Research labs and pilot lines that buy our instruments need organic films stripped from wafers and small parts before bonding or coating.
We want a benchtop plasma cleaner for them, at 300 a year.

1. It takes one 100 mm wafer lying flat, or parts up to 100 x 100 x 80 mm, from the front. The door opens at least 90 degrees with at most 15 N.
2. Samples touch no metal. No paint, zinc or common grease lies inside the vacuum.
3. The customer's pump (156 L/min, KF16 line to the rear, 220 V, up to 500 W, plug for an IEC 60320 sheet F outlet) is switched and fused by the cleaner. The empty chamber reaches 40 Pa. Knocks on the pump line must break nothing.
4. Air, argon or oxygen arrives by 6 mm tube at up to 0.7 bar gauge. The operator sets 10 to 80 sccm, shuts it off, or vents to room air.
5. There are three plasma strengths and a timer, and the operator tunes nothing. The strongest removes 15 nm of organic film a minute. The glow is seen through a clear view of at least 35 mm.
6. Any radio-frequency power stays within an ISM band.
7. Supply is 220 V, 50/60 Hz, through a C14 inlet, and under 700 W with the pump. Rooms are 5 to 35 °C.
8. With the door shut it fits 450 wide, 410 deep and 340 high. One person lifts it: 18 kg at most. A hand pressing 40 N on the open door must not tip it.
9. Plasma cannot run with door or cover open. No opening admits a finger, and touchable metal is earthed.
10. The chamber can be changed on the bench with hand tools.
11. We are a sheet-metal and machining shop. No press dies or moulds will be made for this product.

The designer's answer:

## A sample that touches no metal

Items 1 and 2 set the chamber. A closed quartz cup with the coil outside leaves only quartz beneath and beside the sample. The bore follows from the tallest part. A 120 mm tray lies as a chord in a 152 mm bore, with its top 43.6 below the axis. Over a part 100 wide the bore rises 57.2 above the axis, so 101 mm is free. With the same tray, a 130 mm bore leaves 64 mm and fails the 80 mm part. The cup is 165 deep and holds about 2.9 L.

The door's seal has a mean diameter of 158, so the atmosphere presses on it with 0.101 MPa x π/4 x 158² = 2.0 kN. The domed end takes almost the same force forwards. The load therefore closes through the glass, and the case sees little of it.

## Choices weighed

| Question | Taken | Rejected, and why |
|---|---|---|
| Chamber | Quartz cup, coil outside | Aluminium chamber with an inner electrode: needs an insulated lead through the vacuum wall and surrounds the sample with metal |
| Closed end, 4 mm glass | Dome, radius 250: 0.101 x 252 / (2 x 4) = 3.2 MPa membrane compression; bending at the knuckle must be worked out before the cup is ordered | Flat: 0.75 x 0.101 x (76/4)² = 27 MPa at the edge, against a design stress of 6.8; it would need just over 8 mm |
| Door closure | Floating hinge pins, magnets, then the atmosphere | Fixed pins and a latch: the ring closes by 1.0 mm under vacuum, and fixed pins would hold the hinge side off |
| RF stage | Coil is the oscillator's own tank; one motor-turned capacitor | Crystal-driven amplifier with a matching network: two adjustable elements, though it never leaves its frequency |
| Gas entry | Valves on the door | A second stem on the cup: another fused joint, and another joint to undo when the cup is changed |

## A door that lies flat on glass

The 6 mm FKM cord sits in a dovetail 4.2 deep, whose 5.3 mouth keeps it in. Metal stands 1.8 off the glass on the free ring and 0.8 under vacuum, a squeeze of 1 - 5.0/6 = 17%. If the ring is missing, the door lands on the bracket feet and catch post, 0.4 short of the glass.

The two 4 mm pins float 1.3 outward and 0.5 inward. Three magnet pairs pull an estimated 8 N each. Their resultant lies 36 from the chamber's axis, inside the seal's 79 radius, so the door settles flat. Opening at the free edge takes 8 x (175.5 + 17 + 17) / 185.5 = 9 N.

The window pane is 3.3 mm borosilicate on a 47.5 mm ring: 1.2 x 0.101 x (23.75/3.3)² = 6.3 MPa, under the 7 MPa usual for this glass. It reaches 7 at about 3.1 thick, so the pane must be ordered at 3.2 or more.

An acetal collar locates the cup by a bead at its rim. At the rear, 25 mm of free hose between stem and pump port keeps knocks off the glass.

## Staying at 13.56 MHz while the plasma changes

The coil has 4.5 turns of 4 mm copper, 3.7 µH with its leads. It resonates at 13.56 MHz with about 37 pF: 15 fixed, about 14 stray, and the rest from a 4 to 20 pF air capacitor. One picofarad shifts the frequency by 13.56 / (2 x 37) = 0.18 MHz, while the band is only ±7 kHz. The controller therefore counts the frequency against a crystal, and a geared stepper turns the capacitor. The operator sees only low, medium and high: 7.2, 10.2 and 30 W.

Before the plasma strikes, 5.5 A in the coil's 315 ohms gives 1.7 kV, hence capacitors rated 5 and 7.5 kV.

The painted cover cannot be trusted to carry RF. With the base and the end walls, a bare aluminium wall, lid and partition close the coil's bay inside it, with twelve lid screws 66 to 80 apart. The front stays open at the 191 mm hole round the collar: only the door stands before it, 12 off the panel and earthed by one leaf. The leakage there has to be measured.

## Metering a few sccm by hand

A needle with a 0.5 degree taper runs in a lapped 3.2 bore. One turn lifts it 0.5 mm and opens the gap by 0.5 x tan 0.5° = 4.4 µm. With air at one atmosphere I estimate 5 to 100 sccm between 0.5 and 1.7 turns. At 0.7 bar gauge it passes about 1.7² = 2.9 times as much, so the same flows lie at fewer turns. A separate 45 degree seat shuts it. A three-way ball valve beside it gives gas, shut and vent over a quarter turn each way.

That valve's lever is acetal, since a metal one would have no sure earth. A push of 25 N at its tail, 33 from the axis, loads the stop with 25 x 33 / 4.4 = 188 N. On a face of 2.7 x 2.7 that is 26 MPa, against a yield near 65. The grip of its set screw on the stem is to be tested.

## Pieces and how they are made

At 300 a year without dies, sheets are laser-cut and folded, and solid pieces come from bar and plate.

| Pieces | Material | Process |
|---|---|---|
| Cover; base, front wall, rear panel; front panel | Steel DC01, 1.2; 1.5; 2 | Laser; all but the front panel folded; powder coat |
| Shield, tuner bracket; screen wall, ledges, lid | Aluminium 5052, 1.5; 1 | Laser; all but the lid folded; left bare |
| Chamber, tray | Quartz | Glass lathe and grinding; cut sheet |
| Door, hinge brackets | Aluminium 6061 | Milled, left bare |
| Window ring, catch post | Aluminium 6061 | Turned; catch post anodised |
| Valve pieces, door port | Stainless 316 | Turned and milled; needle seat lapped |
| Pump port | Stainless 304 | Turned, milled |
| Collar, tuning shaft; lever | Acetal | Turned; milled |
| Cradles, tie rods; combs | G10; PTFE | Milled, sawn |
| Ball seats, packing, window cushion | PTFE | Turned |
| Coil; tank strap | Copper | Wound; laser and fold |
| Door contact | Phosphor bronze, 0.3 | Laser and fold, nickel-plated |
| Window | Borosilicate | Cut |
| Keypad film; display window | PC; PET | Printed and cut; cut |
| Boards; heat sink | FR4; aluminium 6063 | Etched; sawn profile |

On the sheets with four flanges, these end 4.5 short of each corner, so the bends never meet. Case threads are pressed-in nuts and studs.

Bought, among others: transformer (100 VA), fan, filter, inlet, pump outlet, fuse holder, rockers, gauge, capacitors, stepper, reed sensors, magnets, hose, feet, ferrules and O-rings.

## Order of assembly

1. Press nuts and studs into the sheets; fit feet to the base.
2. Mount boards and tuner on the shield, and the shield on the base.
3. Build the coil's cage and screw it down. Add screen wall and transformer.
4. Fit the equipped rear panel, then the equipped front wall; wire up.
5. Slide the chamber in from the front until its bead meets the collar. Push the pump port into the hose from behind.
6. Hang the door, ajar, with its upper bracket. Leak-test, then fit screen lid and cover.

## Check against the brief

| Item | Verdict |
|---|---|
| 1 Load | Met: 101 mm of height, door opens 105 degrees. The 9 N to open is to be tested |
| 2 Clean vacuum | Met: samples rest on quartz, no wetted piece is painted or zinc-plated, and the needle's grease is PFPE. The bare aluminium door does face the plasma |
| 3 Pump | Interfaces met. 40 Pa (27 estimated) and knocks are to be tested |
| 4 Gas | Tube and three positions met; flow range to be tested, at 0.7 bar gauge too. The knob has no scale yet, and needs one, with a chart for each gas and inlet pressure |
| 5 Plasma | View 43 mm, three levels, timer: met. Self-tuning and removal rate to be tested |
| 6 ISM band | Missed briefly: an estimated 0.3 s after each strike, 2.3 s at worst. Only the screen contains it then; emissions to be tested, harmonics included. The crystal-driven amplifier rejected above must take the oscillator's place; its network has to be worked out, and costs a second motor-turned capacitor |
| 7 Supply | Met: 100 + 500 = 600 W. The sink runs 9 W x 2.6 K/W = 23 K above its air; temperatures to be tested |
| 8 Size | Met: 404 over screw heads, 365 over the lever, 300 high |
| 8 Mass, tipping | An estimated 15.4 kg, over my own aim of 13.6; to be weighed. Tips at an estimated 52 N; to be tested |
| 9 Safety | Interlocks and openings met by design: door and cover reeds each stop the RF, and slots are 4 to 4.5 wide. Earthing missed: the leaf touches the door only when it is shut, so the open door relies on its loose pins. A flexible earth lead must join the door to the front wall; the lead's run has to be worked out, and the earthing tested, also at the steel knob, whose path is a greased thread. The valve lever is acetal and covers its stem, which has no sure earth between its PTFE seats |
| 10 Chamber change | Met: cover and screen lid come off, the hose is freed, and the cup leaves forwards. Its bead passes the open door by only about 1 mm |
| 11 Shop | Met: all is made without dies or moulds, though quartz, window, boards and film have to be ordered outside. Embossed keys would need a small form, so the keypad film lies flat, with printed keys. The switches behind it are 8 tall and end 0.2 short of it; at 8.5 they would lift it by 0.3. The keys' feel is to be tested before film and switches are ordered |

Weak spots I accept:
- The valves stand 65 in front of the case and swing with the door, so the gas tube must flex, which the buyer has yet to be asked about, and the bench needs about 90 mm free on the left.
- The door has no latch, and only magnets hold it until the pump runs.
- The RF figures rest on an assumed plasma load, so the amplifier and its network need a bench test.
- The gauge's curve needs calibrating.

Still open, as the model below is drawn without these changes:
- Items 6 and 9, the knob's scale and the bending in the cup's knuckle hold up its release.

design.py (build123d, millimetres) builds the pieces and their assembly, and ends with product, the parts list, where each made piece names the folder of its shop programs. Its other words: bodies: what moves as one, the first standing still; joins: how the copies of a body hold; joints: a tree, each at 0 in the pose drawn; holds_by: the pair that keeps a setting, or hand, or load; stops: copies that meet at the end of a range; order: each copy with the way it comes from, and how far; show: about six seconds of the product at work; bends: pressed aside as the other moves; yearly: how many are made in a year; spec: the ratings, loads, sizes and flows of such a product; drives: what moves each axis; tools: tool points with their payload; harnesses: wires and cables with their ends, holds and runs, cut to length. Part 1 of 5:

FILE: design.py
"""Benchtop RF plasma cleaner with a 3 litre quartz chamber."""

import math

from build123d import *


# x runs to the right from the middle of the case, y to the rear from the front panel's face, z up from the bench.
# A place on a panel is (x, h) or (y, h), with h the height above the chamber's axis.
UP, DOWN, LEFT, RIGHT, FRONT, BACK = (0, 0, 1), (0, 0, -1), (-1, 0, 0), (1, 0, 0), (0, -1, 0), (0, 1, 0)

# ---- Case
WIDTH, DEPTH, HEIGHT = 400, 300, 300  # the case on its feet; the valves stand out in front
VISOR_TOP, VISOR_FOOT = 26, 13  # overhang in front of the panel
COVER_T, SHEET, PLATE = 1.2, 1.5, 2  # cover, chassis, front panel
BEND_R = 1.5
FLANGE = 18
CORNER_NOTCH = 4.5  # a flange ends this far from the next one's outside
COVER_PLAY, COVER_HOLE = 0.5, 5  # a side, and round its screws: room for the paint and for the folds' scatter
WALL_W, WALL_H = WIDTH - 2 * (COVER_T + COVER_PLAY), 275
REAR_RECESS = 18  # the cover's overhang guards the pump flange and the sockets
REAR_Y = DEPTH - VISOR_TOP - REAR_RECESS  # the rear panel's outside
FOOT_D, FOOT_SOLE_D, FOOT_H, FOOT_SEAT, FOOT_HOLE, FOOT_SINK, FOOT_WASHER_D = 38, 32, 25, 7, 6.4, 13, 14.6
CASE_Z = FOOT_H - SHEET  # lower edge of cover and walls
COVER_H = HEIGHT - CASE_Z
FLOOR_Z, CEILING_Z = FOOT_H + SHEET, HEIGHT - COVER_T
AXIS_Z = CASE_Z + WALL_H / 2
FRONT_IN, REAR_IN = PLATE + SHEET, REAR_Y - SHEET
MID_Y = (PLATE + REAR_Y) / 2
CHASSIS_D = REAR_Y - PLATE
BASE_D, BASE_FLANGE_L = CHASSIS_D - 7, CHASSIS_D - 2 * (FLANGE + 2)  # clear of the walls' bends and flanges
CLEAR = {2.5: 2.9, 3: 3.4, 4: 4.5}  # ISO 273 clearance holes
COARSE = {2.5: 0.45, 3: 0.5, 4: 0.7}
FINE, THREAD_CHAMFER = 1, 0.7  # pitch and lead-in of the fittings' threads
RELIEF, SHORT_RELIEF, RELIEF_UNDER = 2, 1.5, 1.4  # thread reliefs: two widths, and the pitches by which they are thinner
EDGE, DRILL_POINT = 0.4, 0.3  # a broken edge; a twist drill's point, in diameters
HEX_FACE, HEX_CHAMFER = 0.98, 2  # the round face as a share of the flats; the width of the cone outside it
NUT_H, WASHER_T, TOOTHED_T, SMALL_WASHER_T = 3.2, 0.8, 0.5, 0.5  # M4 nut, plain and toothed washer; M3 washer
CLINCH_HOLE, FOOT_CLINCH_HOLE, CLINCH_SHANK = 5.4, 8.7, 0.9  # M4 and M6
STANDOFF_HOLE, STANDOFF_L = 4.2, 8
BUSH_PLAY, STUD_HOLE = 0.3, 5  # round a threaded bush; over M4 studs that stand far apart

PANEL_SCREWS = [(x, h) for h in (-128, 128) for x in (-137, 0, 137)] + [(188.5, h) for h in (-85, 85)]  # the hinge brackets clamp the left edge
COVER_WALL_SCREWS = [(MID_Y + side * 118, 15) for side in (-1, 1)]
COVER_BASE_SCREWS = [(MID_Y + side * 74, -125.5) for side in (-1, 1)]
BASE_SCREWS = [(x, MID_Y + side * 116) for side in (-1, 1) for x in (-120, 0, 120)]
FEET = [(x, MID_Y + side * 96) for side in (-1, 1) for x in (-175, 175)]  # far enough out to bear a hand on the open door
FOOT_NOTCH_W, FOOT_NOTCH_H = 40, 7  # in the walls' lower flanges

# ---- Chamber
CHAMBER_X = -79
CHAMBER_ID, CHAMBER_DEPTH, GLASS = 152, 165, 4
CHAMBER_OD = CHAMBER_ID + 2 * GLASS
CROWN_R, KNUCKLE_R = 250, 16  # inside the domed end
STEM_ROOT_R, STEM_MOUTH_R = 3, 5
GLASS_BEVEL = 0.4  # keeps the rim from chipping, and leads the stem into its hose
STEM_OD, STEM_ID, STEM_END_Y = 12.7, 9, 188  # 1/2 inch tube
BEAD_D = 165  # the rim's bead lies on the collar's face
COLLAR_OD, COLLAR_BORE, COLLAR_PROUD = 190, 161, 7.5
COLLAR_FLAT, COLLAR_FLAT_H = 83, 4.5  # room for the open door's heel
COLLAR_HOLE = COLLAR_OD + 1  # room for the paint, and for the acetal to grow when warm
COLLAR_FLANGE_D, COLLAR_FLANGE_T, COLLAR_PCD = 209, 8, 200
COLLAR_CORD, COLLAR_GROOVE_D, COLLAR_GROOVE_W = 3, 165.2, 3.8  # a greased ring, squeezed by 13%, centres the ground glass
COLLAR_GROOVE_ZS = [(side * COLLAR_GROOVE_W - COLLAR_FLANGE_T) / 2 for side in (-1, 1)]
TRAY_W, TRAY_L, TRAY_T, TRAY_CORNER, TRAY_Y = 120, 125, 3, 3, 62
WAFER_D, WAFER_T, WAFER_FLAT = 100, 0.525, 32.5  # SEMI M1

# ---- Pump port
KF_OD, KF_RECESS, KF_RECESS_H, KF_RIM, KF_TUBE, KF_BORE, KF_ANGLE = 30, 17.2, 2.5, 3, 20, 16, 15  # KF16, ISO 2861
PORT_OUT = REAR_RECESS  # the flange's face lies flush with the cover's rear edge
KF_NECK_Z = PORT_OUT - KF_RIM - (KF_OD - KF_TUBE) / 2 * math.tan(math.radians(KF_ANGLE))
PORT_FLANGE_D, PORT_FLANGE_T, PORT_PCD = 58, 3, 46
PORT_BARREL_D, PORT_BARREL_L, PORT_BORE, PORT_OPENING = 30, 23, 10, 31
HOSE_ID, HOSE_OD, HOSE_GRIP = 12, 20, 20  # a short hose keeps the pump line's loads off the glass
PORT_L, HOSE_Y = PORT_BARREL_L + HOSE_GRIP, STEM_END_Y - HOSE_GRIP
HOSE_L = REAR_Y - PORT_BARREL_L - HOSE_Y
CLAMP_W, CLAMP_T, CLAMP_EAR, CLAMP_BITE = 12, 0.8, 6, 0.4
CLAMP_YS = [HOSE_Y + HOSE_GRIP / 2, HOSE_Y + HOSE_L - HOSE_GRIP / 2]
GAUGE_Y, GAUGE_FLAT, GAUGE_FLAT_END, GAUGE_TAP = REAR_Y - 13, 12, -2.5, 8
PLUG_THREAD, PLUG_RING = 10, 12  # M10 x 1 ports, each sealed by an O-ring under its shoulder
SMALL_CORD, SMALL_GROOVE, SMALL_GROOVE_W = 1.5, 1.15, 2

# ---- Coil and cage
COIL_R, COIL_WIRE, COIL_PITCH, COIL_TURNS, COIL_MID_Y = 86, 4, 16, 4.5, 87
COIL_L = COIL_PITCH * COIL_TURNS
LEAD_REACH = 84  # from the chamber's axis to the lugs' screws
LUG_D, LUG_HOLE_AT, LUG_SOCKET, LUG_PALM = 7, 17, 10, 1.5
COIL_LEAD = LEAD_REACH - LUG_HOLE_AT + LUG_SOCKET
CRADLE_T, CRADLE_HALF, CRADLE_TOP, CRADLE_CORNER, CRADLE_BORE, CRADLE_SCREW_X = 8, 89, 107, 49, 163, 60
ROD_D, ROD_L, RODS = 10, 92, [(-64, -102), (64, -102), (0, 100)]  # they tie the cradles together
COMB_L, COMB_T, COMB_IN, COMB_OUT = ROD_L - 0.6, 8, CHAMBER_OD / 2, 100  # between its shoulders, with room to grow when warm
CRADLE_TAP, ROD_TAP = 12, 10
CRADLE_HEEL = 18  # the lower corners clear a foot's screw
ARCH_W, ARCH_H, ARCH_R = 96, 38, 20  # lets the cooling air pass under the chamber
NOTCH_W, NOTCH_H = COIL_WIRE + 0.3, COIL_R + COIL_WIRE / 2 - COMB_IN
TENON_L, TENON_H, MORTISE_PLAY, MORTISE_R = 7, COMB_OUT - COMB_IN - NOTCH_H, 0.2, 1.5  # the combs' ends lie in the cradles
NOTCH_XS = [COIL_PITCH * (k / 2 + 1 / 8) - COIL_L / 2 for k in range(int(2 * COIL_TURNS))]
COMB_PLAY = 0.5  # the chamber lies on the lower two combs, and the upper two stand this far off it
COMB_PLACES = [(45, 0), (135, COMB_PLAY), (225, COMB_PLAY), (315, 0)]  # angle from straight below, and gap
CRADLE_YS = [COIL_MID_Y + side * (ROD_L + CRADLE_T) / 2 for side in (-1, 1)]
CRADLE_SCREWS = [(CHAMBER_X + side * CRADLE_SCREW_X, y) for y in CRADLE_YS for side in (-1, 1)]
LUG_X = CHAMBER_X + LEAD_REACH
FEED_Y, HOT_Y = (COIL_MID_Y + side * COIL_L / 2 for side in (-1, 1))
FEED_Z, HOT_Z = (AXIS_Z + side * COIL_R - LUG_D / 2 for side in (-1, 1))  # undersides of the lugs

# ---- Door; its places are measured from the chamber's axis
DOOR_LEFT, DOOR_RIGHT, DOOR_H, DOOR_T, DOOR_CORNER, DOOR_EDGE = -104, 93, 190, 12, 4, 0.5
NOTCH_ROOT_R, NOTCH_CORNER_R = 1.5, 2
DOOR_GAP = 12  # from the panel to the door's back
DOOR_FACE_Y = -DOOR_GAP - DOOR_T
DOOR_CORD, DOOR_GROOVE_H, RIM_GAP = 6, 4.2, 0.8  # between metal and glass: 1.8 on the free ring, 0.8 under the atmosphere's 2 kN
DOOR_GROOVE_D, DOVETAIL_MOUTH, DOVETAIL_LAND, DOVETAIL_ANGLE = 158, 5.3, 0.3, 60  # the mouth is narrower than the cord, and keeps the ring
DOVETAIL_FLOOR = DOVETAIL_MOUTH + 2 * (DOOR_GROOVE_H - DOVETAIL_LAND) / math.tan(math.radians(DOVETAIL_ANGLE))
DOVETAIL_ENTRY_D = 9.2  # lets the cutter in, and a pick under the ring
DOVETAIL_ENTRY = (0, (DOOR_GROOVE_D + DOVETAIL_ENTRY_D - DOVETAIL_MOUTH) / 2 + DOVETAIL_LAND)
RIM_Y = -DOOR_GAP + RIM_GAP
BEAD_T = -RIM_Y - COLLAR_PROUD
HEEL, DOOR_SWING = 11.5, 105  # from the door's left edge to its pins; the angle at which the heel meets the brackets' stops
PIN_X, PIN_Y, PIN_D, PIN_L = DOOR_LEFT + HEEL, -DOOR_GAP - DOOR_T / 2, 4, 30
BRACKET_H, BRACKET_OUT, BRACKET_LEFT, BRACKET_RIGHT, BRACKET_FOOT_L = 22, DOOR_GAP + DOOR_T, -12, 6, 25
BRACKET_FOOT_T = DOOR_GAP - RIM_GAP / 2  # a door without its ring lands on these feet and the catch post, short of the glass
BRACKET_R = 3.5
STOP_L, STOP_RIGHT = 10, 18  # the lug on each bracket's foot on which the open door's heel lies flat
BRACKET_SCREW_XS, BRACKET_TAP = (-6, 17), 8.5  # a magnet lies over the second screw
PIN_SEAT, PIN_PILOT, PIN_SEAT_L = PIN_D - 0.02, PIN_D - 0.2, 9  # a hardened ISO 8734 pin is pressed into the door
FLOAT_OUT, FLOAT_IN = 1.3, 0.5  # the door floats: 1 out on the free ring, and the rest for the scatter of the rim's place
PIN_SLOT_W, PIN_SLOT_L = PIN_D + 0.2, PIN_D + FLOAT_OUT + FLOAT_IN
THRUST_T, HINGE_PLAY = 0.8, 0.3  # bronze washers; end play under the upper bracket
BRACKET_HS = [(BRACKET_H - DOOR_H) / 2, (DOOR_H - BRACKET_H) / 2 + HINGE_PLAY]
NOTCH_CLEAR = BRACKET_RIGHT + 3  # from the pin to the upright face of the door's notches
KNUCKLE_H = DOOR_H / 2 - BRACKET_H - THRUST_T
CATCH, CATCH_D, CATCH_L, CATCH_EDGE = (83, -83), 20, BRACKET_FOOT_T, 1
SENSOR, SENSOR_OUT = (78, 80), 8  # the reed stands in front of the steel panel, which would screen it
MAGNET_D, MAGNET_T, MAGNET_FIT = 12, 3, 0.1  # glued into door, post and brackets
MAGNET_SEAT = 7.5  # from the panel, in post and brackets
HINGE_MAGNETS = [(PIN_X + BRACKET_SCREW_XS[1], h) for h in BRACKET_HS]  # with the catch's, their pull falls inside the seal and lays the door flat
DOOR_MAGNETS = [CATCH, SENSOR, *HINGE_MAGNETS]
CONTACT_H, CONTACT_W, CONTACT_T, CONTACT_FOOT, CONTACT_RISE = -45, 40, 0.3, 11, 21  # a leaf that wipes the door's bare heel and earths it
CONTACT_HOLES, CONTACT_PRELOAD = [(-6, -12), (-6, 12)], 2  # free, it leans so many degrees toward the door
WINDOW_X, WINDOW_CLEAR = 33, 43
RING_OD, RING_ID, RING_T, RING_PROUD, RING_PCD, RING_HEAD = 68, 46, 4, 1.5, 59, 2.5
RING_BEVEL, RING_HEAD_D, RING_POCKET = 1.2, 5, RING_OD + 0.2
PANE_D, PANE_T, CUSHION_T, PANE_RING = 52, 3.3, 0.5, 46  # borosilicate, which stops the plasma's short ultraviolet
RING_TAP, PANE_POCKET, CUSHION_ID, CUSHION_OD = 6, PANE_D + 1, RING_ID + 0.5, PANE_D + 0.5
RING_Z = DOOR_T + RING_PROUD - RING_T  # above the door's back
PANE_Z = RING_Z - CUSHION_T - PANE_T
PANE_LIFT = 0.1  # the O-ring keeps the pane off its seat
GAS_PORT = (46, -50)
BOSS_D, BOSS_T = 17, 5
PLUG_L, PLUG_KEY, PLUG_KEY_L, PLUG_PILOT, PLUG_PILOT_L = DOOR_T - 0.5, 5, 4.5, 5.1, 6

# ---- Valves; 6 mm twin-ferrule tube ends with 7/16-20 UNF nuts
TUBE_D, TUBE_BORE, TUBE_SOCKET, TUBE_SOCKET_D = 6, 3, 8, 6.1  # thick walls: the tubes carry the valves, and bear a push of 25 N on the knob
TUBE_THREAD, TUBE_PITCH, TUBE_CHAMFER = 11.11, 1.27, 0.8
CONE_D, CONE_L = 8.2, 2.9  # the ferrule's seat
FERRULE_OUT, BACK_FERRULE_L = 2, 2.3
TUBE_NUT_AF, TUBE_NUT_L, TUBE_NUT_OUT = 14, 12.7, 6.5
VALVE_X, VALVE_Y, VALVE_Z = CHAMBER_X + GAS_PORT[0], -56, AXIS_Z + GAS_PORT[1]
BALL_REACH = 19  # from the ball's centre to each mouth
BALL_BLOCK_W, BALL_BLOCK_H, BALL_BLOCK_BACK, BALL_BLOCK_FRONT, BALL_BLOCK_EDGE = 17, 16, 8, 10.5, 0.8
BALL_PORTS = {LEFT: BALL_BLOCK_W / 2, RIGHT: BALL_BLOCK_W / 2, DOWN: BALL_BLOCK_BACK}  # gas, vent and door, and where each leaves the block
STUB_L = DOOR_FACE_Y - VALVE_Y - BALL_REACH + TUBE_SOCKET  # the door port's tube end
MOUNT_THREAD, MOUNT_PITCH, MOUNT_RELIEF, MOUNT_NUT_AF, MOUNT_NUT_H = 14, 0.75, 1.1, 17, 3.5  # for the panel nuts that both valves carry
NECK_STEP, NECK_TOP = 14, 17
BALL_D, BALL_BORE, BALL_BORE_PAST, SEAT_D, SEAT_H, SEAT_PORT = 7, 2.4, 0.8, 9, 4.5, 3
INSERT_BORE, INSERT_D, INSERT_TIP = 2, SEAT_PORT + 0.02, 3.6  # pressed into the side ways; the tip's distance from the ball's centre
INSERT_L = BALL_REACH - TUBE_SOCKET - INSERT_TIP
BALL_STEM_BORE, BALL_STEM_D, BALL_STEM_FLAT = 5, 4.96, 2
BOLT_THREAD, BOLT_THREAD_Z, BOLT_TOP, BALL_STEM_TOP = 10, 8, 13.5, 27
BOLT_NOSE_D, BOLT_SLOT, BOLT_TAP_Z = 8.6, 1.5, BOLT_THREAD_Z - 2
DOG_W, LEVER_GAP = 8, 0.3  # the dog under the lever's hub meets the step in the neck
DOG_Z = NECK_STEP + LEVER_GAP
LEVER_HUB_D, LEVER_Z, LEVER_BLADE_Z, LEVER_TOP, LEVER_SCREW_Z = 16, NECK_TOP + LEVER_GAP, 25, 35, 21
LEVER_TIP, LEVER_TAIL, LEVER_W, LEVER_TAIL_W, LEVER_TAIL_T = 17, 33, 14, 10, 7
LEVER_NOSE_W, LEVER_WAIST_Y, LEVER_WAIST_R, LEVER_EDGE, LEVER_CONE_D, LEVER_CONE_Z = 2.5, 3, 10, 1, 12, 33
LEVER_LEAN = 13
ARROW_HEAD, ARROW_TAIL = [(0, 6.5), (3, 5.5), (0, 14.5)], [(0, -29), (2.2, -30), (2.2, -22), (0, -20)]  # halves of the flow arrow sunk in its face
ARROW_DEPTH, ARROW_CORNER = 0.3, 0.9
VALVES_OUT = LEVER_TOP - VALVE_Y - VISOR_TOP  # in front of the case
NEEDLE_X, NEEDLE_REACH = VALVE_X - 56, 22
NEEDLE_BLOCK_W, NEEDLE_BLOCK = 21, 20
NEEDLE_PORTS = {LEFT: NEEDLE_BLOCK_W / 2, RIGHT: NEEDLE_BLOCK_W / 2}
LINK_L = VALVE_X - NEEDLE_X - BALL_REACH - NEEDLE_REACH + 2 * TUBE_SOCKET
SPINDLE_BORE, SPINDLE_D, SPINDLE_FLAT = 4, 3.96, 1.6  # the needle's stem
ORIFICE, NEEDLE_TAPER, NEEDLE_TIP, NEEDLE_PLAY = 3.2, 0.5, 2.5, 0.004  # a slender taper in a lapped bore meters 5 to 100 sccm from 0.5 to 1.7 turns
SHUT_OFF = 0.5  # the depth of the 45 degree seat above it, which seals and stops the needle
WAY_D, WAY_L, WAY_SLANT, INLET_Z, OUTLET_Z = 2, 16, 13, -4, 3  # slanted ways under and over the seat
NEEDLE_WAYS = [Location((0, 0, INLET_Z), (0, WAY_SLANT - 90, 0)), Location((0, 0, OUTLET_Z), (0, WAY_SLANT + 90, 0))]
BONNET_THREAD, BONNET_PITCH, BONNET_CORE, BONNET_FOOT, BONNET_TAP_Z = 8, 0.75, 7.3, 4.2, 3
BONNET_NECK_D, BONNET_AF = 16, 19
BONNET_HEX_Z, BONNET_HEX_TOP, BONNET_TOP = 15.5, 19.5, 30.5
BONNET_RING, SHANK_BORE, SHANK_D = 9.5, 4.8, 4.46  # the shank runs clear, so the point finds its seat
NEEDLE_THREAD, NEEDLE_PITCH, NEEDLE_THREAD_Z, NEEDLE_LIFT, NEEDLE_TOP = 6, 0.5, 14, 4, 77
NEEDLE_PILOT_D, NEEDLE_PILOT_Z = 3.8, NEEDLE_TOP - 6
NEEDLE_TAP_Z, NEEDLE_CORE_Z = NEEDLE_THREAD_Z - 1, NEEDLE_THREAD_Z - 2
PACKING_D, PACKING_Z, PACKING_WASHER_T, PACKING_L, GLAND_L, PACKING_THREAD = 8, 24, 1, 4, 4.5, 12
GLAND_Z = PACKING_Z + PACKING_WASHER_T + PACKING_L
GLAND_BORE, GLAND_D, PACKING_NUT_BORE = SPINDLE_BORE + 0.1, PACKING_D - 0.1, SPINDLE_BORE + 0.2
NEEDLE_SHOULDER = PACKING_Z - NEEDLE_LIFT
NEEDLE_SEAT = [(ORIFICE + 2 * (z + SHUT_OFF) * math.tan(math.radians(NEEDLE_TAPER)), z) for z in (-NEEDLE_TIP, -SHUT_OFF)]  # diameter and height
NEEDLE_POINT = [(d - NEEDLE_PLAY, z) for d, z in NEEDLE_SEAT] + [(SHANK_D, (SHANK_D - ORIFICE) / 2 - SHUT_OFF)]
PACKING_NUT_Z, PACKING_NUT_HEX_TOP, PACKING_NUT_TOP = 20.5, 38, 50
KNOB_Z = PACKING_NUT_TOP + 1  # clear of the nut with the needle seated
KNOB_WAIST_Z, KNURL_Z, KNOB_TOP = 61, 69, 80
KNOB_BORE_TOP = NEEDLE_TOP + 1
KNOB_FOOT_D, KNOB_WAIST_D, KNURL_D = 13, 18, 20
KNOB_SCREWS, KNOB_TURN = [(4, 74, 10.5), (3, 65, 9.5)], -40  # thread, height and tapped depth; where they point

# ---- Keypad
KEYPAD_X, KEYPAD_W, KEYPAD_H, KEYPAD_R = 134, 91, 226, 6
FILM, OVERLAY_GAP = 0.254, 0.3  # 10 mil film, flat, with printed keys
ADHESIVE = 0.2  # spacer tape under the film, cut 1.5 clear of each key; it keeps the film off the plungers
OVERLAY_Y = PLATE - ADHESIVE
TIME_ROW, LEVEL_ROW, RIGHT_KEYS_X = 64, 40, 160
KEY_PLACES = [(x, TIME_ROW) for x in (148, RIGHT_KEYS_X)] + [(x, LEVEL_ROW) for x in (108, 123, 138, RIGHT_KEYS_X)]  # printed 11 high, 10 wide in the upper row and 12 in the lower
DISPLAY, DISPLAY_WINDOW, DISPLAY_BODY = (118, TIME_ROW + 2), (27.5, 12.5), (30, 14)
LAMP_W, LAMP_H = 6, 2.5
UNIT_LAMPS = [(136.5, DISPLAY[1] + side * 3) for side in (-1, 1)]
LEVEL_LAMPS = [(x, h + 10) for x, h in KEY_PLACES[2:5]]
LAMPS = UNIT_LAMPS + LEVEL_LAMPS
LENS_AT, LENS_SIZE, LENS_T, LENS_CORNER, LENS_GAP = (122.5, 60.5), (40, 27), 0.5, 1, 0.5  # the clear film that seals all six windows
LED_TALL = 7.2  # display and lamps
ROCKERS = [(KEYPAD_X + side * 21, -63) for side in (-1, 1)]
ROCKER_L, ROCKER_W, ROCKER_RIM, ROCKER_CUT_L, ROCKER_CUT_W, ROCKER_DEPTH, ROCKER_TAB_L = 31, 25, 2.2, 28.5, 22, 17, 9
ROCKER_R, ROCKER_FACE_W, ROCKER_TILT = 11, 17, 8
ROCKER_TABS = [(0, -5.5), (0, 5.5), (10, -5.5), (10, 5.5)]
KEY_LEGS, KEY_TALL, KEY_TRAVEL, KEY_OPENING = (6.5, 4.5), 8, 0.25, 7  # with no paint under the film, a key moves 0.45 and takes an estimated 5 N
LEG_PITCH, DISPLAY_ROWS = 2.54, 10.16

# ---- Electrics
BOARD_T, BOARD_HOLE, BOARD_CORNER = 1.6, 3.2, 2
KEY_HOLE, LED_HOLE, MOSFET_LEG_HOLE = 1, 0.8, 1.2
CONTROL_AT, CONTROL_SIZE = (KEYPAD_X, LEVEL_ROW - 4), (84, 96)
CONTROL_POSTS = [(KEYPAD_X + side * 37, CONTROL_AT[1] + h) for h in (-43, -5, 43) for side in (-1, 1)]
CONTROL_Y = PLATE + STANDOFF_L  # the face that carries keys, lamps and display
SHIELD_X, SHIELD_TOP = 47, 131  # its face toward the coil; its upper flange
SHIELD_OUT = SHIELD_X + SHEET
SHIELD_STUD_X = SHIELD_OUT - 11
SHIELD_WALL_STUDS = [(SHIELD_STUD_X, h) for h in (-85, 55)]
SHIELD_BASE_STUDS = [(SHIELD_STUD_X, MID_Y + side * 45) for side in (-1, 1)]
BOARD_X = SHIELD_X + STANDOFF_L
RF_AT, RF_SIZE = (115, -48), (120, 80)
SUPPLY_AT, SUPPLY_SIZE = (105, 39), (120, 76)
BOARD_MARGIN = 5
RF_FEED_AT, FEED_HOLE = (66, -74), 2
FEED_PAD = (RF_FEED_AT[0] - RF_AT[0], RF_FEED_AT[1] - RF_AT[1])
SINK_AT, SINK_L, SINK_H, SINK_SPINE, SINK_FIN_L, SINK_FIN_T, SINK_FIN_PITCH, SINK_FINS, SINK_SCREW = 6, 76, 47, 8, 30, 2, 8.5, 6, 28
SINK_ROUND, SINK_TAP = 0.5, 8
MOSFET_HOLE_Z, MOSFET_LEG_X = SINK_H - SINK_FIN_T / 2 - 3.5 * SINK_FIN_PITCH, -2.8
SINK_SCREWS = [(SINK_AT + SINK_SPINE / 2, side * SINK_SCREW) for side in (-1, 1)]
MOSFET_LEGS = [(SINK_AT + MOSFET_LEG_X, k * LEG_PITCH) for k in (1, 0, -1)]  # gate, drain, source
MOTOR_LEAD_H = 116
GROMMETS, GROMMET_HOLE = [RF_FEED_AT, (32, 92), (REAR_Y - 16, 35), (REAR_Y - 16, MOTOR_LEAD_H)], 12  # RF feed, interlock, gauge, tuning motor
TUNER_SIDE, TUNER_L, TUNER_END, TUNER_BUSH, TUNER_BUSH_L, TUNER_SPINDLE, TUNER_SPINDLE_L = 44, 46, 4, 10, 6, 6, 14
TUNER_TAB, TUNER_TAB_W, TUNER_TAB_T = 18, 9, 6  # from the far end plate to the terminal's screw
TUNER_PLATES, TUNER_PITCH, TUNER_PLATE_T, TUNER_PLATE_R, TUNER_FIRST, TUNER_ROD = 6, 5.2, 0.6, 18, 7, 17
TUNER_AT, TUNER_Y = (LUG_X + TUNER_ROD, 96), HOT_Y + TUNER_TAB + TUNER_L
TUNER_TERMINAL = (-TUNER_ROD, AXIS_Z + TUNER_AT[1] - HOT_Z, HOT_Y - TUNER_Y)  # under the coil's hot lug, from the capacitor's bush
TUNER_FLAT = 2.5  # on its spindle
YOKE_W, YOKE_L, YOKE_RISE, YOKE_HOLES = 48, 31, 40, [(0, -17), (0, 17)]  # the bracket of capacitor and motor
YOKE_AT, MOTOR_Y = (TUNER_Y + YOKE_L / 2, TUNER_AT[1]), TUNER_Y + YOKE_L
YOKE_STUDS = [(YOKE_AT[0] - x, YOKE_AT[1] + h) for x, h in YOKE_HOLES]
MOTOR_D, MOTOR_L, MOTOR_OFFSET, MOTOR_PITCH, MOTOR_EAR_W, MOTOR_EAR_T, MOTOR_BOX_W, MOTOR_BOX_OUT = 28, 19, 8, 35, 7, 0.8, 14.6, 17
MOTOR_SHAFT, MOTOR_SHAFT_L, MOTOR_FLATS, MOTOR_FLATS_L = 5, 10, 3, 6
MOTOR_EARS = [(side * MOTOR_PITCH / 2, -MOTOR_OFFSET) for side in (-1, 1)]
SHAFT_D, SHAFT_HOLE, SHAFT_L, SHAFT_SOCKET, SHAFT_SCREW_AT = 16, 17, 20, 8, 3.5
SHAFT_Y = TUNER_Y + TUNER_BUSH_L + 1
SHAFT_BORES = [TUNER_SPINDLE + 0.1, MOTOR_SHAFT + 0.1]
SHAFT_SCREWS = [(SHAFT_SCREW_AT, TUNER_FLAT), (SHAFT_L - SHAFT_SCREW_AT, MOTOR_FLATS / 2)]  # place, and the flat on which it bears
TANK_D, TANK_L, TANK_CAP_D, TANK_CAP_L, TANK_TAP = 20, 22, 10, 2, 7  # the fixed capacitor
STRAP_W, STRAP_T, STRAP_RISE, STRIP_CORNER = 9, 0.8, 14, 2
STRAP_RUN, STRAP_Z = SHIELD_X - TANK_L - LUG_X, HOT_Z + LUG_PALM
TANK_AT = (HOT_Y, STRAP_Z + STRAP_RISE - AXIS_Z)
COVER_SENSOR_AT = (SHIELD_STUD_X, 62)  # in the shield's upper flange, under the cover's magnet
TRANSFORMER_AT, TRANSFORMER_FOOT_T = (150, 125), 1.5
CORE_W, CORE_H, CORE_STACK, WINDING_W, WINDING_H, WINDING_OUT = 96, 80, 40, 64, 47, 19  # EI 96
WINDING_TAB_X, WINDING_TAB_PITCH = 31.5, 12
TRANSFORMER_HOLES = [(x, y) for x in (-32, 32) for y in (-40, 40)]
TRANSFORMER_STUDS = [(TRANSFORMER_AT[0] + x, TRANSFORMER_AT[1] + y) for x, y in TRANSFORMER_HOLES]
EARTH_AT, BOND_AT, BASE_BOND_AT = (160, -42), (78, -60), (135, 198)  # the mains earth; the wires that bond front wall and base to the rear panel
COVER_BOND_AT, COVER_TAB_AT, COVER_TAB_FOOT, COVER_TAB_L = (78, 114), (150, 60), 10, 11  # the cover's earth lead: its stud on the front wall, and its tab
TIE_MOUNTS, TIE_MOUNT_SIDE, TIE_MOUNT_H = [(92, y) for y in (60, 115, 180, REAR_Y - 29)], 19, 4.5
FAN_AT, FAN_S, FAN_T, FAN_PITCH, FAN_FLANGE, FAN_BORE, FAN_HUB, FAN_ARM = (135, 78), 80, 25, 71.5, 4, 76.4, 35, 3
FAN_SCREWS = [(FAN_AT[0] + i * FAN_PITCH / 2, FAN_AT[1] + j * FAN_PITCH / 2) for i in (-1, 1) for j in (-1, 1)]
GUARD_RADII, GUARD_SLOT, GUARD_SPOKE = (16.5, 23, 29.5, 36), 4.5, 3
INLET_AT, INLET_CUT, OUTLET_AT, OUTLET_CUT = (167, -4), (27.5, 32), (113, 1), (30.5, 24)  # IEC 60320 C14 and sheet F
IEC_SCREW_X, IEC_FLANGE, IEC_BEHIND = 20, 3, 24
TAB_W, TAB_T, TAB_L, TAB_CONTACT, FUSE_TAB_W = 6.3, 0.8, 8, 1.5, 4.8  # IEC 61210 flat tabs
IEC_SCREWS = [(x + side * IEC_SCREW_X, h) for x, h in (INLET_AT, OUTLET_AT) for side in (-1, 1)]
FUSE_AT, FUSE_THREAD, FUSE_L, FUSE_TAB_PITCH = (116, -32), 12, 28, 7.5
FILTER_AT, FILTER_SIZE, FILTER_SCREW_X, FILTER_FOOT_T = (141, -80), (46, 34, 24), 30, 1
FILTER_BLOCK, FILTER_TAB_Z, FILTER_TAB_PITCH = (3, 28, 13), 16.5, 20
FILTER_STUDS = [(FILTER_AT[0] + side * FILTER_SCREW_X, FILTER_AT[1]) for side in (-1, 1)]
SENSOR_THREAD, SENSOR_L = 8, 20
SHIELD_BAY_Y = 208  # between the boards and the rear panel
SHIELD_TIES = [(SHIELD_BAY_Y, h) for h in (66, 35)]  # for the fan's and the gauge's leads
MOTOR_TIES, MOTOR_DROP_TIE = [(y, MOTOR_LEAD_H) for y in (180, 75)], (18, 45)
GAUGE_L, GAUGE_SOCKET_H, GAUGE_TIE_AT = 46, 7, (7, 48)

# ---- RF screen: with shield, base and walls, bare aluminium closes the coil's bay under the painted cover
SCREEN_T, SCREEN_X = 1, SHEET - WALL_W / 2  # its wall lies inside the left flanges
SCREEN_L, SCREEN_H = CHASSIS_D - 8, 263
SCREEN_WALL_STUDS = [(y, h) for y, _ in COVER_WALL_SCREWS for h in (-100, 100)]
SCREEN_BASE_STUDS = [(MID_Y + side * 40, COVER_BASE_SCREWS[0][1]) for side in (-1, 1)]
SCREEN_NOTCH = 10  # round the cover's nuts
LEDGE_X, LEDGE_L, LEDGE_W, LEDGE_PITCH = (SCREEN_X + SHIELD_OUT) / 2, 110, 34, 80  # a ledge on each wall bonds the lid to it
LID_SIZE, LID_SCREW_IN, LID_PITCH = (244, 216), 11, 66
LEDGE_XS, LID_YS = [LEDGE_X + side * LEDGE_PITCH / 2 for side in (-1, 1)], [MID_Y + (k - 1.5) * LID_PITCH for k in range(4)]
LEDGE_STUDS = [(x, SHIELD_TOP - LID_SCREW_IN) for x in LEDGE_XS]
LID_SCREWS = [(x, y) for x in (SHIELD_STUD_X, SCREEN_X + LID_SCREW_IN) for y in LID_YS] + [(x, LID_YS[end]) for end in (0, -1) for x in LEDGE_XS]

# ---- Cooling: air comes in under and behind the coil and under the heat sink, and leaves by the fan
VENT_W, VENT_L, VENT_PITCH = 4, 40, 9
BASE_VENTS = [((CHAMBER_X, COIL_MID_Y), 11), ((BOARD_X + 20, 148), 4)]  # middle and number of slots
REAR_VENTS = [((CHAMBER_X, -85), 15)]
SHIELD_VENTS = [((SHIELD_BAY_Y, RF_AT[1] + k * (VENT_L + 10)), 5) for k in (-1, 0, 1)]

ON = (Align.CENTER, Align.CENTER, Align.MIN)
UNDER = (Align.CENTER, Align.CENTER, Align.MAX)


# ---------------------------------------------------------------- Shared features

def facing(way, at=(0, 0, 0), spin=0):
    """A place whose z points that way; its y is up if the way is level."""
    across = {BACK: LEFT, RIGHT: BACK, LEFT: FRONT}.get(way, RIGHT)
    return Plane(at, across, way).location * Rot(0, 0, spin)


def circle_of(count, pcd, start=90, centre=(0, 0)):
    turns = [math.radians(start + 360 * k / count) for k in range(count)]
    return [(centre[0] + pcd / 2 * math.cos(a), centre[1] + pcd / 2 * math.sin(a)) for a in turns]


def corners_of(size, centre=(0, 0)):
    """A board's four mounting holes."""
    return [(centre[0] + i * (size[0] / 2 - BOARD_MARGIN), centre[1] + j * (size[1] / 2 - BOARD_MARGIN)) for i in (-1, 1) for j in (-1, 1)]


def outline(*points, plane=Plane.XZ):
    """A closed section; on XZ its points are (radius, height) of a turned piece."""
    with BuildSketch(plane) as section:
        with BuildLine():
            Polyline(*points, close=True)
        make_face()
    return section.sketch


def annulus(bore, outside, low, high):
    """The section of a plain ring or of a groove."""
    return outline((bore / 2, low), (outside / 2, low), (outside / 2, high), (bore / 2, high))


def relief(d, pitch, low, high):
    """The section of the groove in which an outside thread ends."""
    return annulus(d - RELIEF_UNDER * pitch, d, low, high)


def small_groove(at, ring):
    """The plan of the face groove for an O-ring of that bore."""
    with BuildSketch(Plane(at)) as groove:
        Circle(ring / 2 + SMALL_GROOVE_W)
        Circle(ring / 2, mode=Mode.SUBTRACT)
    return groove.sketch


def channel(width, legs, thickness, plane):
    """The section of a sheet with two folded edges; the web's outside lies on 0."""
    with BuildSketch(plane) as section:
        with Locations((0, legs)):
            RectangleRounded(width, 2 * abs(legs), BEND_R + thickness)
            RectangleRounded(width - 2 * thickness, 2 * (abs(legs) - thickness), BEND_R, mode=Mode.SUBTRACT)
        with Locations((0, legs / 2)):
            Rectangle(width, abs(legs), mode=Mode.INTERSECT)
    return section.sketch


def vents(rows):
    """Rows of upright slots, each given by its middle and their number."""
    with BuildSketch() as slots:
        for at, count in rows:
            with Locations(at), GridLocations(VENT_PITCH, 0, count, 1):
                SlotOverall(VENT_L, VENT_W, rotation=90)
    return slots.sketch


def hexagon(flats, low, high):
    """A hexagon with its corners turned off at 30 degrees."""
    r, rise = HEX_FACE * flats / 2, HEX_CHAMFER * math.tan(math.radians(30))
    with BuildPart() as prism:
        with BuildSketch(Plane.XY.offset(low)):
            RegularPolygon(flats / 2, 6, major_radius=False)
        extrude(amount=high - low)
        for z, way in ((low, 1), (high, -1)):
            revolve(outline((r, z), (r + HEX_CHAMFER, z), (r + HEX_CHAMFER, z + way * rise)), Axis.Z, mode=Mode.SUBTRACT)
    return prism.part


def hex_socket(flats, z):
    with BuildSketch(Plane.XY.offset(z)) as socket:
        RegularPolygon(flats / 2, 6, major_radius=False)
    return socket.sketch


def bore(places, d, depth):
    """Flat-bottomed holes, down from each place."""
    with Locations(*places):
        Cylinder(d / 2, depth, align=UNDER, mode=Mode.SUBTRACT)


def pierce(places, d):
    """Holes through the sheet that lies at each place."""
    with Locations(*places):
        Cylinder(d / 2, 2 * PLATE, mode=Mode.SUBTRACT)


def tap(places, d, depth):
    """Blind tapped holes, drilled 1.5 pitches deeper than the thread."""
    bore(places, d, depth)
    bore(places, d - COARSE[d], depth + 1.5 * COARSE[d])


def make_ring(bore_d, outside, length):
    with BuildPart() as ring:
        revolve(annulus(bore_d, outside, 0, length), Axis.Z)
    return ring.part


COLLAR_STUDS = circle_of(4, COLLAR_PCD, centre=(CHAMBER_X, 0))
PORT_SCREWS = circle_of(3, PORT_PCD, -90, (CHAMBER_X, 0))
MORTISES = [Rot(0, 0, angle - 90) * Pos(COMB_OUT + gap - (TENON_H + MORTISE_PLAY) / 2, 0) for angle, gap in COMB_PLACES]
RING_SCREWS = circle_of(3, RING_PCD, centre=(WINDOW_X, 0))
HINGE_X = CHAMBER_X + PIN_X
BRACKET_SCREWS = [(HINGE_X + x, h) for h in BRACKET_HS for x in BRACKET_SCREW_XS]
CATCH_AT, SENSOR_AT, CONTACT_AT = ((CHAMBER_X + x, h) for x, h in (CATCH, SENSOR, (DOOR_LEFT, CONTACT_H)))
CONTACT_SCREWS = [(CONTACT_AT[0] + x, CONTACT_H + h) for x, h in CONTACT_HOLES]
SHIELD_POSTS = corners_of(RF_SIZE, RF_AT) + corners_of(SUPPLY_SIZE, SUPPLY_AT)


# ---------------------------------------------------------------- Case

def make_cover():
    with BuildPart() as cover:
        extrude(channel(WIDTH, -COVER_H, COVER_T, Plane.XZ.offset(VISOR_TOP)), DEPTH, BACK)
        slant = outline((-VISOR_TOP, -BEND_R - COVER_T), (-VISOR_TOP, -COVER_H), (-VISOR_FOOT, -COVER_H), plane=Plane.YZ)
        extrude(slant, WIDTH, both=True, mode=Mode.SUBTRACT)
        pierce([facing(RIGHT, (side * WIDTH / 2, y, h + WALL_H / 2 - COVER_H)) for side in (-1, 1) for y, h in COVER_WALL_SCREWS + COVER_BASE_SCREWS], COVER_HOLE)
    return cover.part


def make_base():
    with BuildPart() as base:
        with Locations((0, MID_Y)):
            Box(WALL_W - 2 * CORNER_NOTCH, BASE_D, SHEET, align=ON)
        extrude(channel(WALL_W, FLANGE, SHEET, Plane.XZ.offset(-MID_Y)), BASE_FLANGE_L / 2, both=True)
        extrude(vents(BASE_VENTS), SHEET, UP, mode=Mode.SUBTRACT)
        pierce(BASE_SCREWS, CLINCH_HOLE)
        pierce(FEET, FOOT_CLINCH_HOLE)
        pierce([facing(RIGHT, (side * WALL_W / 2, y, AXIS_Z + h - FOOT_H)) for side in (-1, 1) for y, h in COVER_BASE_SCREWS], CLINCH_HOLE)
        pierce(CRADLE_SCREWS + [(LUG_X, FEED_Y)], CLEAR[4])
        pierce(TRANSFORMER_STUDS + SHIELD_BASE_STUDS + [BASE_BOND_AT], 4)
        pierce([facing(RIGHT, (-WALL_W / 2, y, AXIS_Z + h - FOOT_H)) for y, h in SCREEN_BASE_STUDS], 4)
    return base.part


def wall_pan(way):
    """A wall with four flanges, toward +z or -z, that take the base and the cover."""
    cover_y, cover_h = COVER_WALL_SCREWS[0]
    with BuildPart() as pan:
        extrude(channel(WALL_W, way * FLANGE, SHEET, Plane.XZ), WALL_H / 2 - CORNER_NOTCH, both=True)
        extrude(channel(WALL_H, way * FLANGE, SHEET, Plane.YZ), WALL_W / 2 - CORNER_NOTCH, both=True)
        pierce([facing(RIGHT, (side * WALL_W / 2, cover_h, way * (cover_y - PLATE))) for side in (-1, 1)], CLINCH_HOLE)
        pierce([facing(RIGHT, (-WALL_W / 2, h, way * (y - PLATE))) for y, h in SCREEN_WALL_STUDS if y < MID_Y], 4)
        pierce([facing(FRONT, (x, -WALL_H / 2, way * (y - PLATE))) for x, y in BASE_SCREWS if y < MID_Y], CLEAR[4])
        with Locations(*[(x, -WALL_H / 2, way * FLANGE) for x, y in FEET if y < MID_Y]):
            Box(FOOT_NOTCH_W, 2 * PLATE, 2 * FOOT_NOTCH_H, mode=Mode.SUBTRACT)
    return pan.part


def make_front_wall():  # behind the front panel
    with BuildPart() as wall:
        add(wall_pan(-1))
        with BuildSketch():
            with Locations(*ROCKERS):
                Rectangle(ROCKER_CUT_W, ROCKER_CUT_L)
            with Locations(LENS_AT):  # one opening for the display and the lamps
                RectangleRounded(*[side + 2 * LENS_GAP for side in LENS_SIZE], LENS_CORNER + LENS_GAP)
        extrude(amount=-SHEET, mode=Mode.SUBTRACT)
        pierce([(CHAMBER_X, 0)], COLLAR_HOLE)
        pierce(KEY_PLACES, KEY_OPENING)
        pierce(PANEL_SCREWS + CONTACT_SCREWS, CLINCH_HOLE)
        pierce(CONTROL_POSTS, STANDOFF_HOLE)
        pierce(BRACKET_SCREWS + [CATCH_AT], CLEAR[4])
        pierce([SENSOR_AT], SENSOR_THREAD + BUSH_PLAY)
        pierce(COLLAR_STUDS, 3)
        pierce(SHIELD_WALL_STUDS + LEDGE_STUDS + [BOND_AT, COVER_BOND_AT], 4)
    return wall.part


def make_front_panel():
    with BuildPart() as panel:
        with BuildSketch():
            RectangleRounded(WALL_W, WALL_H, 1.5)
            with Locations((KEYPAD_X, 0)):
                RectangleRounded(KEYPAD_W, KEYPAD_H, KEYPAD_R, mode=Mode.SUBTRACT)
        extrude(amount=PLATE)
        pierce([(CHAMBER_X, 0)], COLLAR_HOLE)
        pierce(PANEL_SCREWS + CONTACT_SCREWS + BRACKET_SCREWS + [CATCH_AT], CLEAR[4])
        pierce([SENSOR_AT], SENSOR_THREAD + BUSH_PLAY)
    return panel.part


def make_rear_panel():
    with BuildPart() as panel:
        add(wall_pan(1))
        with BuildSketch():
            for at, size in ((INLET_AT, INLET_CUT), (OUTLET_AT, OUTLET_CUT)):
                with Locations(at):
                    RectangleRounded(*size, 1.5)
            add(vents(REAR_VENTS))
            for r in GUARD_RADII:  # the fan's finger guard
                start = math.degrees(math.asin((GUARD_SPOKE + GUARD_SLOT) / 2 / r))
                with Locations(FAN_AT), PolarLocations(0, 4):
                    SlotArc(Edge.make_circle(r, start_angle=start, end_angle=90 - start), GUARD_SLOT)
        extrude(amount=SHEET, dir=UP, mode=Mode.SUBTRACT)
        pierce([(CHAMBER_X, 0)], PORT_OPENING)
        pierce(PORT_SCREWS, CLINCH_HOLE)
        pierce(FAN_SCREWS, CLEAR[4])
        pierce(IEC_SCREWS, CLEAR[3])
        pierce([FUSE_AT], FUSE_THREAD + BUSH_PLAY)
        pierce(SHIELD_WALL_STUDS + LEDGE_STUDS + FILTER_STUDS + [EARTH_AT, BOND_AT], 4)
    return panel.part

def make_shield():
    length, foot = REAR_IN - FRONT_IN, FLOOR_Z - AXIS_Z
    high, middle = SHIELD_TOP - foot, (MID_Y, (SHIELD_TOP + foot) / 2, 0)
    with BuildPart() as shield:
        extrude(channel(high, -FLANGE, SHEET, Plane(middle, BACK, RIGHT)), length / 2 - CORNER_NOTCH, both=True)
        extrude(channel(length, -FLANGE, SHEET, Plane(middle, RIGHT, FRONT)), high / 2 - CORNER_NOTCH, both=True)
        extrude(vents(SHIELD_VENTS), SHEET, DOWN, mode=Mode.SUBTRACT)
        pierce(SHIELD_POSTS, STANDOFF_HOLE)
        pierce(GROMMETS, GROMMET_HOLE)
        pierce(YOKE_STUDS, 4)
        pierce([TANK_AT], CLEAR[4])
        pierce([facing(BACK, (COVER_SENSOR_AT[1], SHIELD_TOP, COVER_SENSOR_AT[0] - SHIELD_OUT))], SENSOR_THREAD + BUSH_PLAY)
        pierce([facing(RIGHT, (y, h, x - SHIELD_OUT)) for y in (FRONT_IN, REAR_IN) for x, h in SHIELD_WALL_STUDS], STUD_HOLE)
        pierce([facing(FRONT, (y, foot, x - SHIELD_OUT)) for x, y in SHIELD_BASE_STUDS], STUD_HOLE)
        pierce([facing(BACK, (y, SHIELD_TOP, SHIELD_STUD_X - SHIELD_OUT)) for y in LID_YS], CLINCH_HOLE)
    return shield.part


def make_screen_wall():  # the walls' studs slide into its open slots
    with BuildPart() as wall:
        add(folded_strip(SCREEN_H, FLANGE, SCREEN_L, SCREEN_T))
        with BuildSketch():
            for places, width in ((SCREEN_WALL_STUDS, CLEAR[4]), (COVER_WALL_SCREWS, SCREEN_NOTCH)):
                with Locations(*[(h - SHIELD_TOP, math.copysign(SCREEN_L / 2, MID_Y - y)) for y, h in places]):
                    Rectangle(width, 2 * SCREEN_NOTCH)
            with Locations(*[(-SCREEN_H, MID_Y - y) for y, _ in COVER_BASE_SCREWS]):
                Rectangle(2 * (SCREEN_H - SHIELD_TOP + COVER_BASE_SCREWS[0][1]) + SCREEN_NOTCH, SCREEN_NOTCH)
        extrude(amount=SCREEN_T, mode=Mode.SUBTRACT)
        pierce([(h - SHIELD_TOP, MID_Y - y) for y, h in SCREEN_BASE_STUDS], STUD_HOLE)
        pierce([facing(RIGHT, (0, MID_Y - y, LID_SCREW_IN)) for y in LID_YS], CLINCH_HOLE)
    return wall.part


def make_screen_ledge():
    with BuildPart() as ledge:
        add(folded_strip(LEDGE_W, FLANGE, LEDGE_L, SCREEN_T))
        pierce([(FRONT_IN - LID_YS[0], x - LEDGE_X) for x in LEDGE_XS], CLINCH_HOLE)
        pierce([facing(RIGHT, (0, x - LEDGE_X, LID_SCREW_IN)) for x in LEDGE_XS], STUD_HOLE)
    return ledge.part


def make_screen_lid():
    with BuildPart() as lid:
        with BuildSketch():
            RectangleRounded(*LID_SIZE, STRIP_CORNER)
        extrude(amount=SCREEN_T)
        pierce([(x - LEDGE_X, y - MID_Y) for x, y in LID_SCREWS], STUD_HOLE)
        pierce([(COVER_SENSOR_AT[0] - LEDGE_X, COVER_SENSOR_AT[1] - MID_Y)], MAGNET_D)
    return lid.part


def overlay_blank():
    with BuildSketch() as blank:
        RectangleRounded(KEYPAD_W - 2 * OVERLAY_GAP, KEYPAD_H - 2 * OVERLAY_GAP, KEYPAD_R - OVERLAY_GAP)
        with Locations((-KEYPAD_X, 0)):
            with Locations(*ROCKERS):
                Rectangle(ROCKER_CUT_W, ROCKER_CUT_L, mode=Mode.SUBTRACT)
            with Locations(DISPLAY):  # the windows are cut out and backed by a clear film
                Rectangle(*DISPLAY_WINDOW, mode=Mode.SUBTRACT)
            with Locations(*LAMPS):
                SlotOverall(LAMP_W, LAMP_H, mode=Mode.SUBTRACT)
    return blank.sketch


def make_overlay():
    with BuildPart() as overlay:
        extrude(overlay_blank(), FILM)
    return overlay.part


def make_display_window():  # laminated to the overlay's back
    with BuildPart() as lens:
        with BuildSketch():
            RectangleRounded(*LENS_SIZE, LENS_CORNER)
        extrude(amount=LENS_T)
    return lens.part


# ---------------------------------------------------------------- Chamber and pump port

def cup_section(wall, stem_d):
    """Half of the chamber's outline, at that distance from its inner face."""
    r, crown = CHAMBER_ID / 2 + wall, CHAMBER_DEPTH + wall
    with BuildSketch(Plane.XZ) as section:
        Rectangle(r, crown, align=Align.MIN)
        with Locations((0, CHAMBER_DEPTH - CROWN_R)):
            Circle(CROWN_R + wall, mode=Mode.INTERSECT)
        fillet(section.vertices().group_by(Axis.X)[-1].sort_by(Axis.Y)[-1], KNUCKLE_R + wall)
        Rectangle(stem_d / 2, STEM_END_Y - RIM_Y, align=Align.MIN)
        fillet(section.vertices().sort_by_distance((stem_d / 2, crown))[0], STEM_ROOT_R if wall else STEM_MOUTH_R)
    return section.sketch


def make_chamber():
    with BuildPart() as chamber:
        revolve(cup_section(GLASS, STEM_OD), Axis.Z)
        revolve(annulus(CHAMBER_ID, BEAD_D, 0, BEAD_T), Axis.Z)
        revolve(cup_section(0, STEM_ID), Axis.Z, mode=Mode.SUBTRACT)
        rim, *_, stem_end = chamber.faces().sort_by(Axis.Z)
        chamfer(rim.edges() + stem_end.outer_wire().edges(), GLASS_BEVEL)
    return chamber.part


def make_tray():
    with BuildPart() as tray:
        with BuildSketch():
            RectangleRounded(TRAY_W, TRAY_L, TRAY_CORNER)
        extrude(amount=TRAY_T)
    return tray.part


def make_wafer():  # the work
    with BuildPart() as wafer:
        with BuildSketch():
            Circle(WAFER_D / 2)
            with Locations((0, -math.sqrt(WAFER_D ** 2 - WAFER_FLAT ** 2) / 2)):
                Rectangle(WAFER_D, WAFER_D, align=(Align.CENTER, Align.MAX), mode=Mode.SUBTRACT)
        extrude(amount=WAFER_T)
    return wafer.part


def make_collar():
    with BuildPart() as collar:
        revolve(annulus(COLLAR_BORE, COLLAR_FLANGE_D, -COLLAR_FLANGE_T, 0), Axis.Z)
        revolve(annulus(COLLAR_BORE, COLLAR_OD, 0, FRONT_IN + COLLAR_PROUD), Axis.Z)
        chamfer(collar.faces().sort_by(Axis.Z)[-1].edges(), EDGE)
        revolve(annulus(CHAMBER_OD, COLLAR_GROOVE_D, *COLLAR_GROOVE_ZS), Axis.Z, mode=Mode.SUBTRACT)
        bore(circle_of(4, COLLAR_PCD), CLEAR[3], COLLAR_FLANGE_T)
        with Locations((-COLLAR_FLAT, 0, FRONT_IN + COLLAR_PROUD)):
            Box(COLLAR_OD, COLLAR_OD, COLLAR_FLAT_H, align=(Align.MAX, Align.CENTER, Align.MAX), mode=Mode.SUBTRACT)
    return collar.part


def make_pump_port():
    gauge = facing(BACK, (0, GAUGE_FLAT, GAUGE_Y - REAR_Y))
    with BuildPart() as port:
        Cylinder(PORT_FLANGE_D / 2, PORT_FLANGE_T, align=ON)
        chamfer(port.edges().filter_by(GeomType.CIRCLE), EDGE)
        Cylinder(PORT_BARREL_D / 2, PORT_BARREL_L, align=UNDER)
        Cylinder(STEM_OD / 2, PORT_L, align=UNDER)  # the hose's spigot
        chamfer(port.faces().sort_by(Axis.Z)[0].edges(), THREAD_CHAMFER)
        revolve(outline((0, 0), (KF_TUBE / 2, 0), (KF_TUBE / 2, KF_NECK_Z), (KF_OD / 2, PORT_OUT - KF_RIM), (KF_OD / 2, PORT_OUT), (0, PORT_OUT)), Axis.Z)  # KF16 flange
        bore([(0, 0, PORT_OUT)], KF_RECESS, KF_RECESS_H)
        bore([(0, 0, PORT_OUT)], KF_BORE, PORT_OUT)
        bore([(0, 0, 0)], PORT_BORE, PORT_L)
        with Locations((0, GAUGE_FLAT, GAUGE_FLAT_END)):
            Box(PORT_BARREL_D, PORT_BARREL_D, PORT_BARREL_L, align=(Align.CENTER, Align.MIN, Align.MAX), mode=Mode.SUBTRACT)
        bore([gauge], PLUG_THREAD, GAUGE_TAP)
        bore([gauge], PLUG_THREAD - FINE, GAUGE_FLAT)
        bore([(x, y, PORT_FLANGE_T) for x, y in circle_of(3, PORT_PCD, -90)], CLEAR[4], PORT_FLANGE_T)
    return port.part


# ---------------------------------------------------------------- Coil and cage

def make_coil():
    with BuildPart() as coil:
        with BuildLine():
            turns = Helix(COIL_PITCH, COIL_L, COIL_R)
        with BuildSketch(Plane(turns @ 0, z_dir=BACK)):
            Circle(COIL_WIRE / 2)
        sweep(path=turns, is_frenet=True)
        for end in coil.faces().filter_by(GeomType.PLANE):
            extrude(end, COIL_LEAD)
    return coil.part
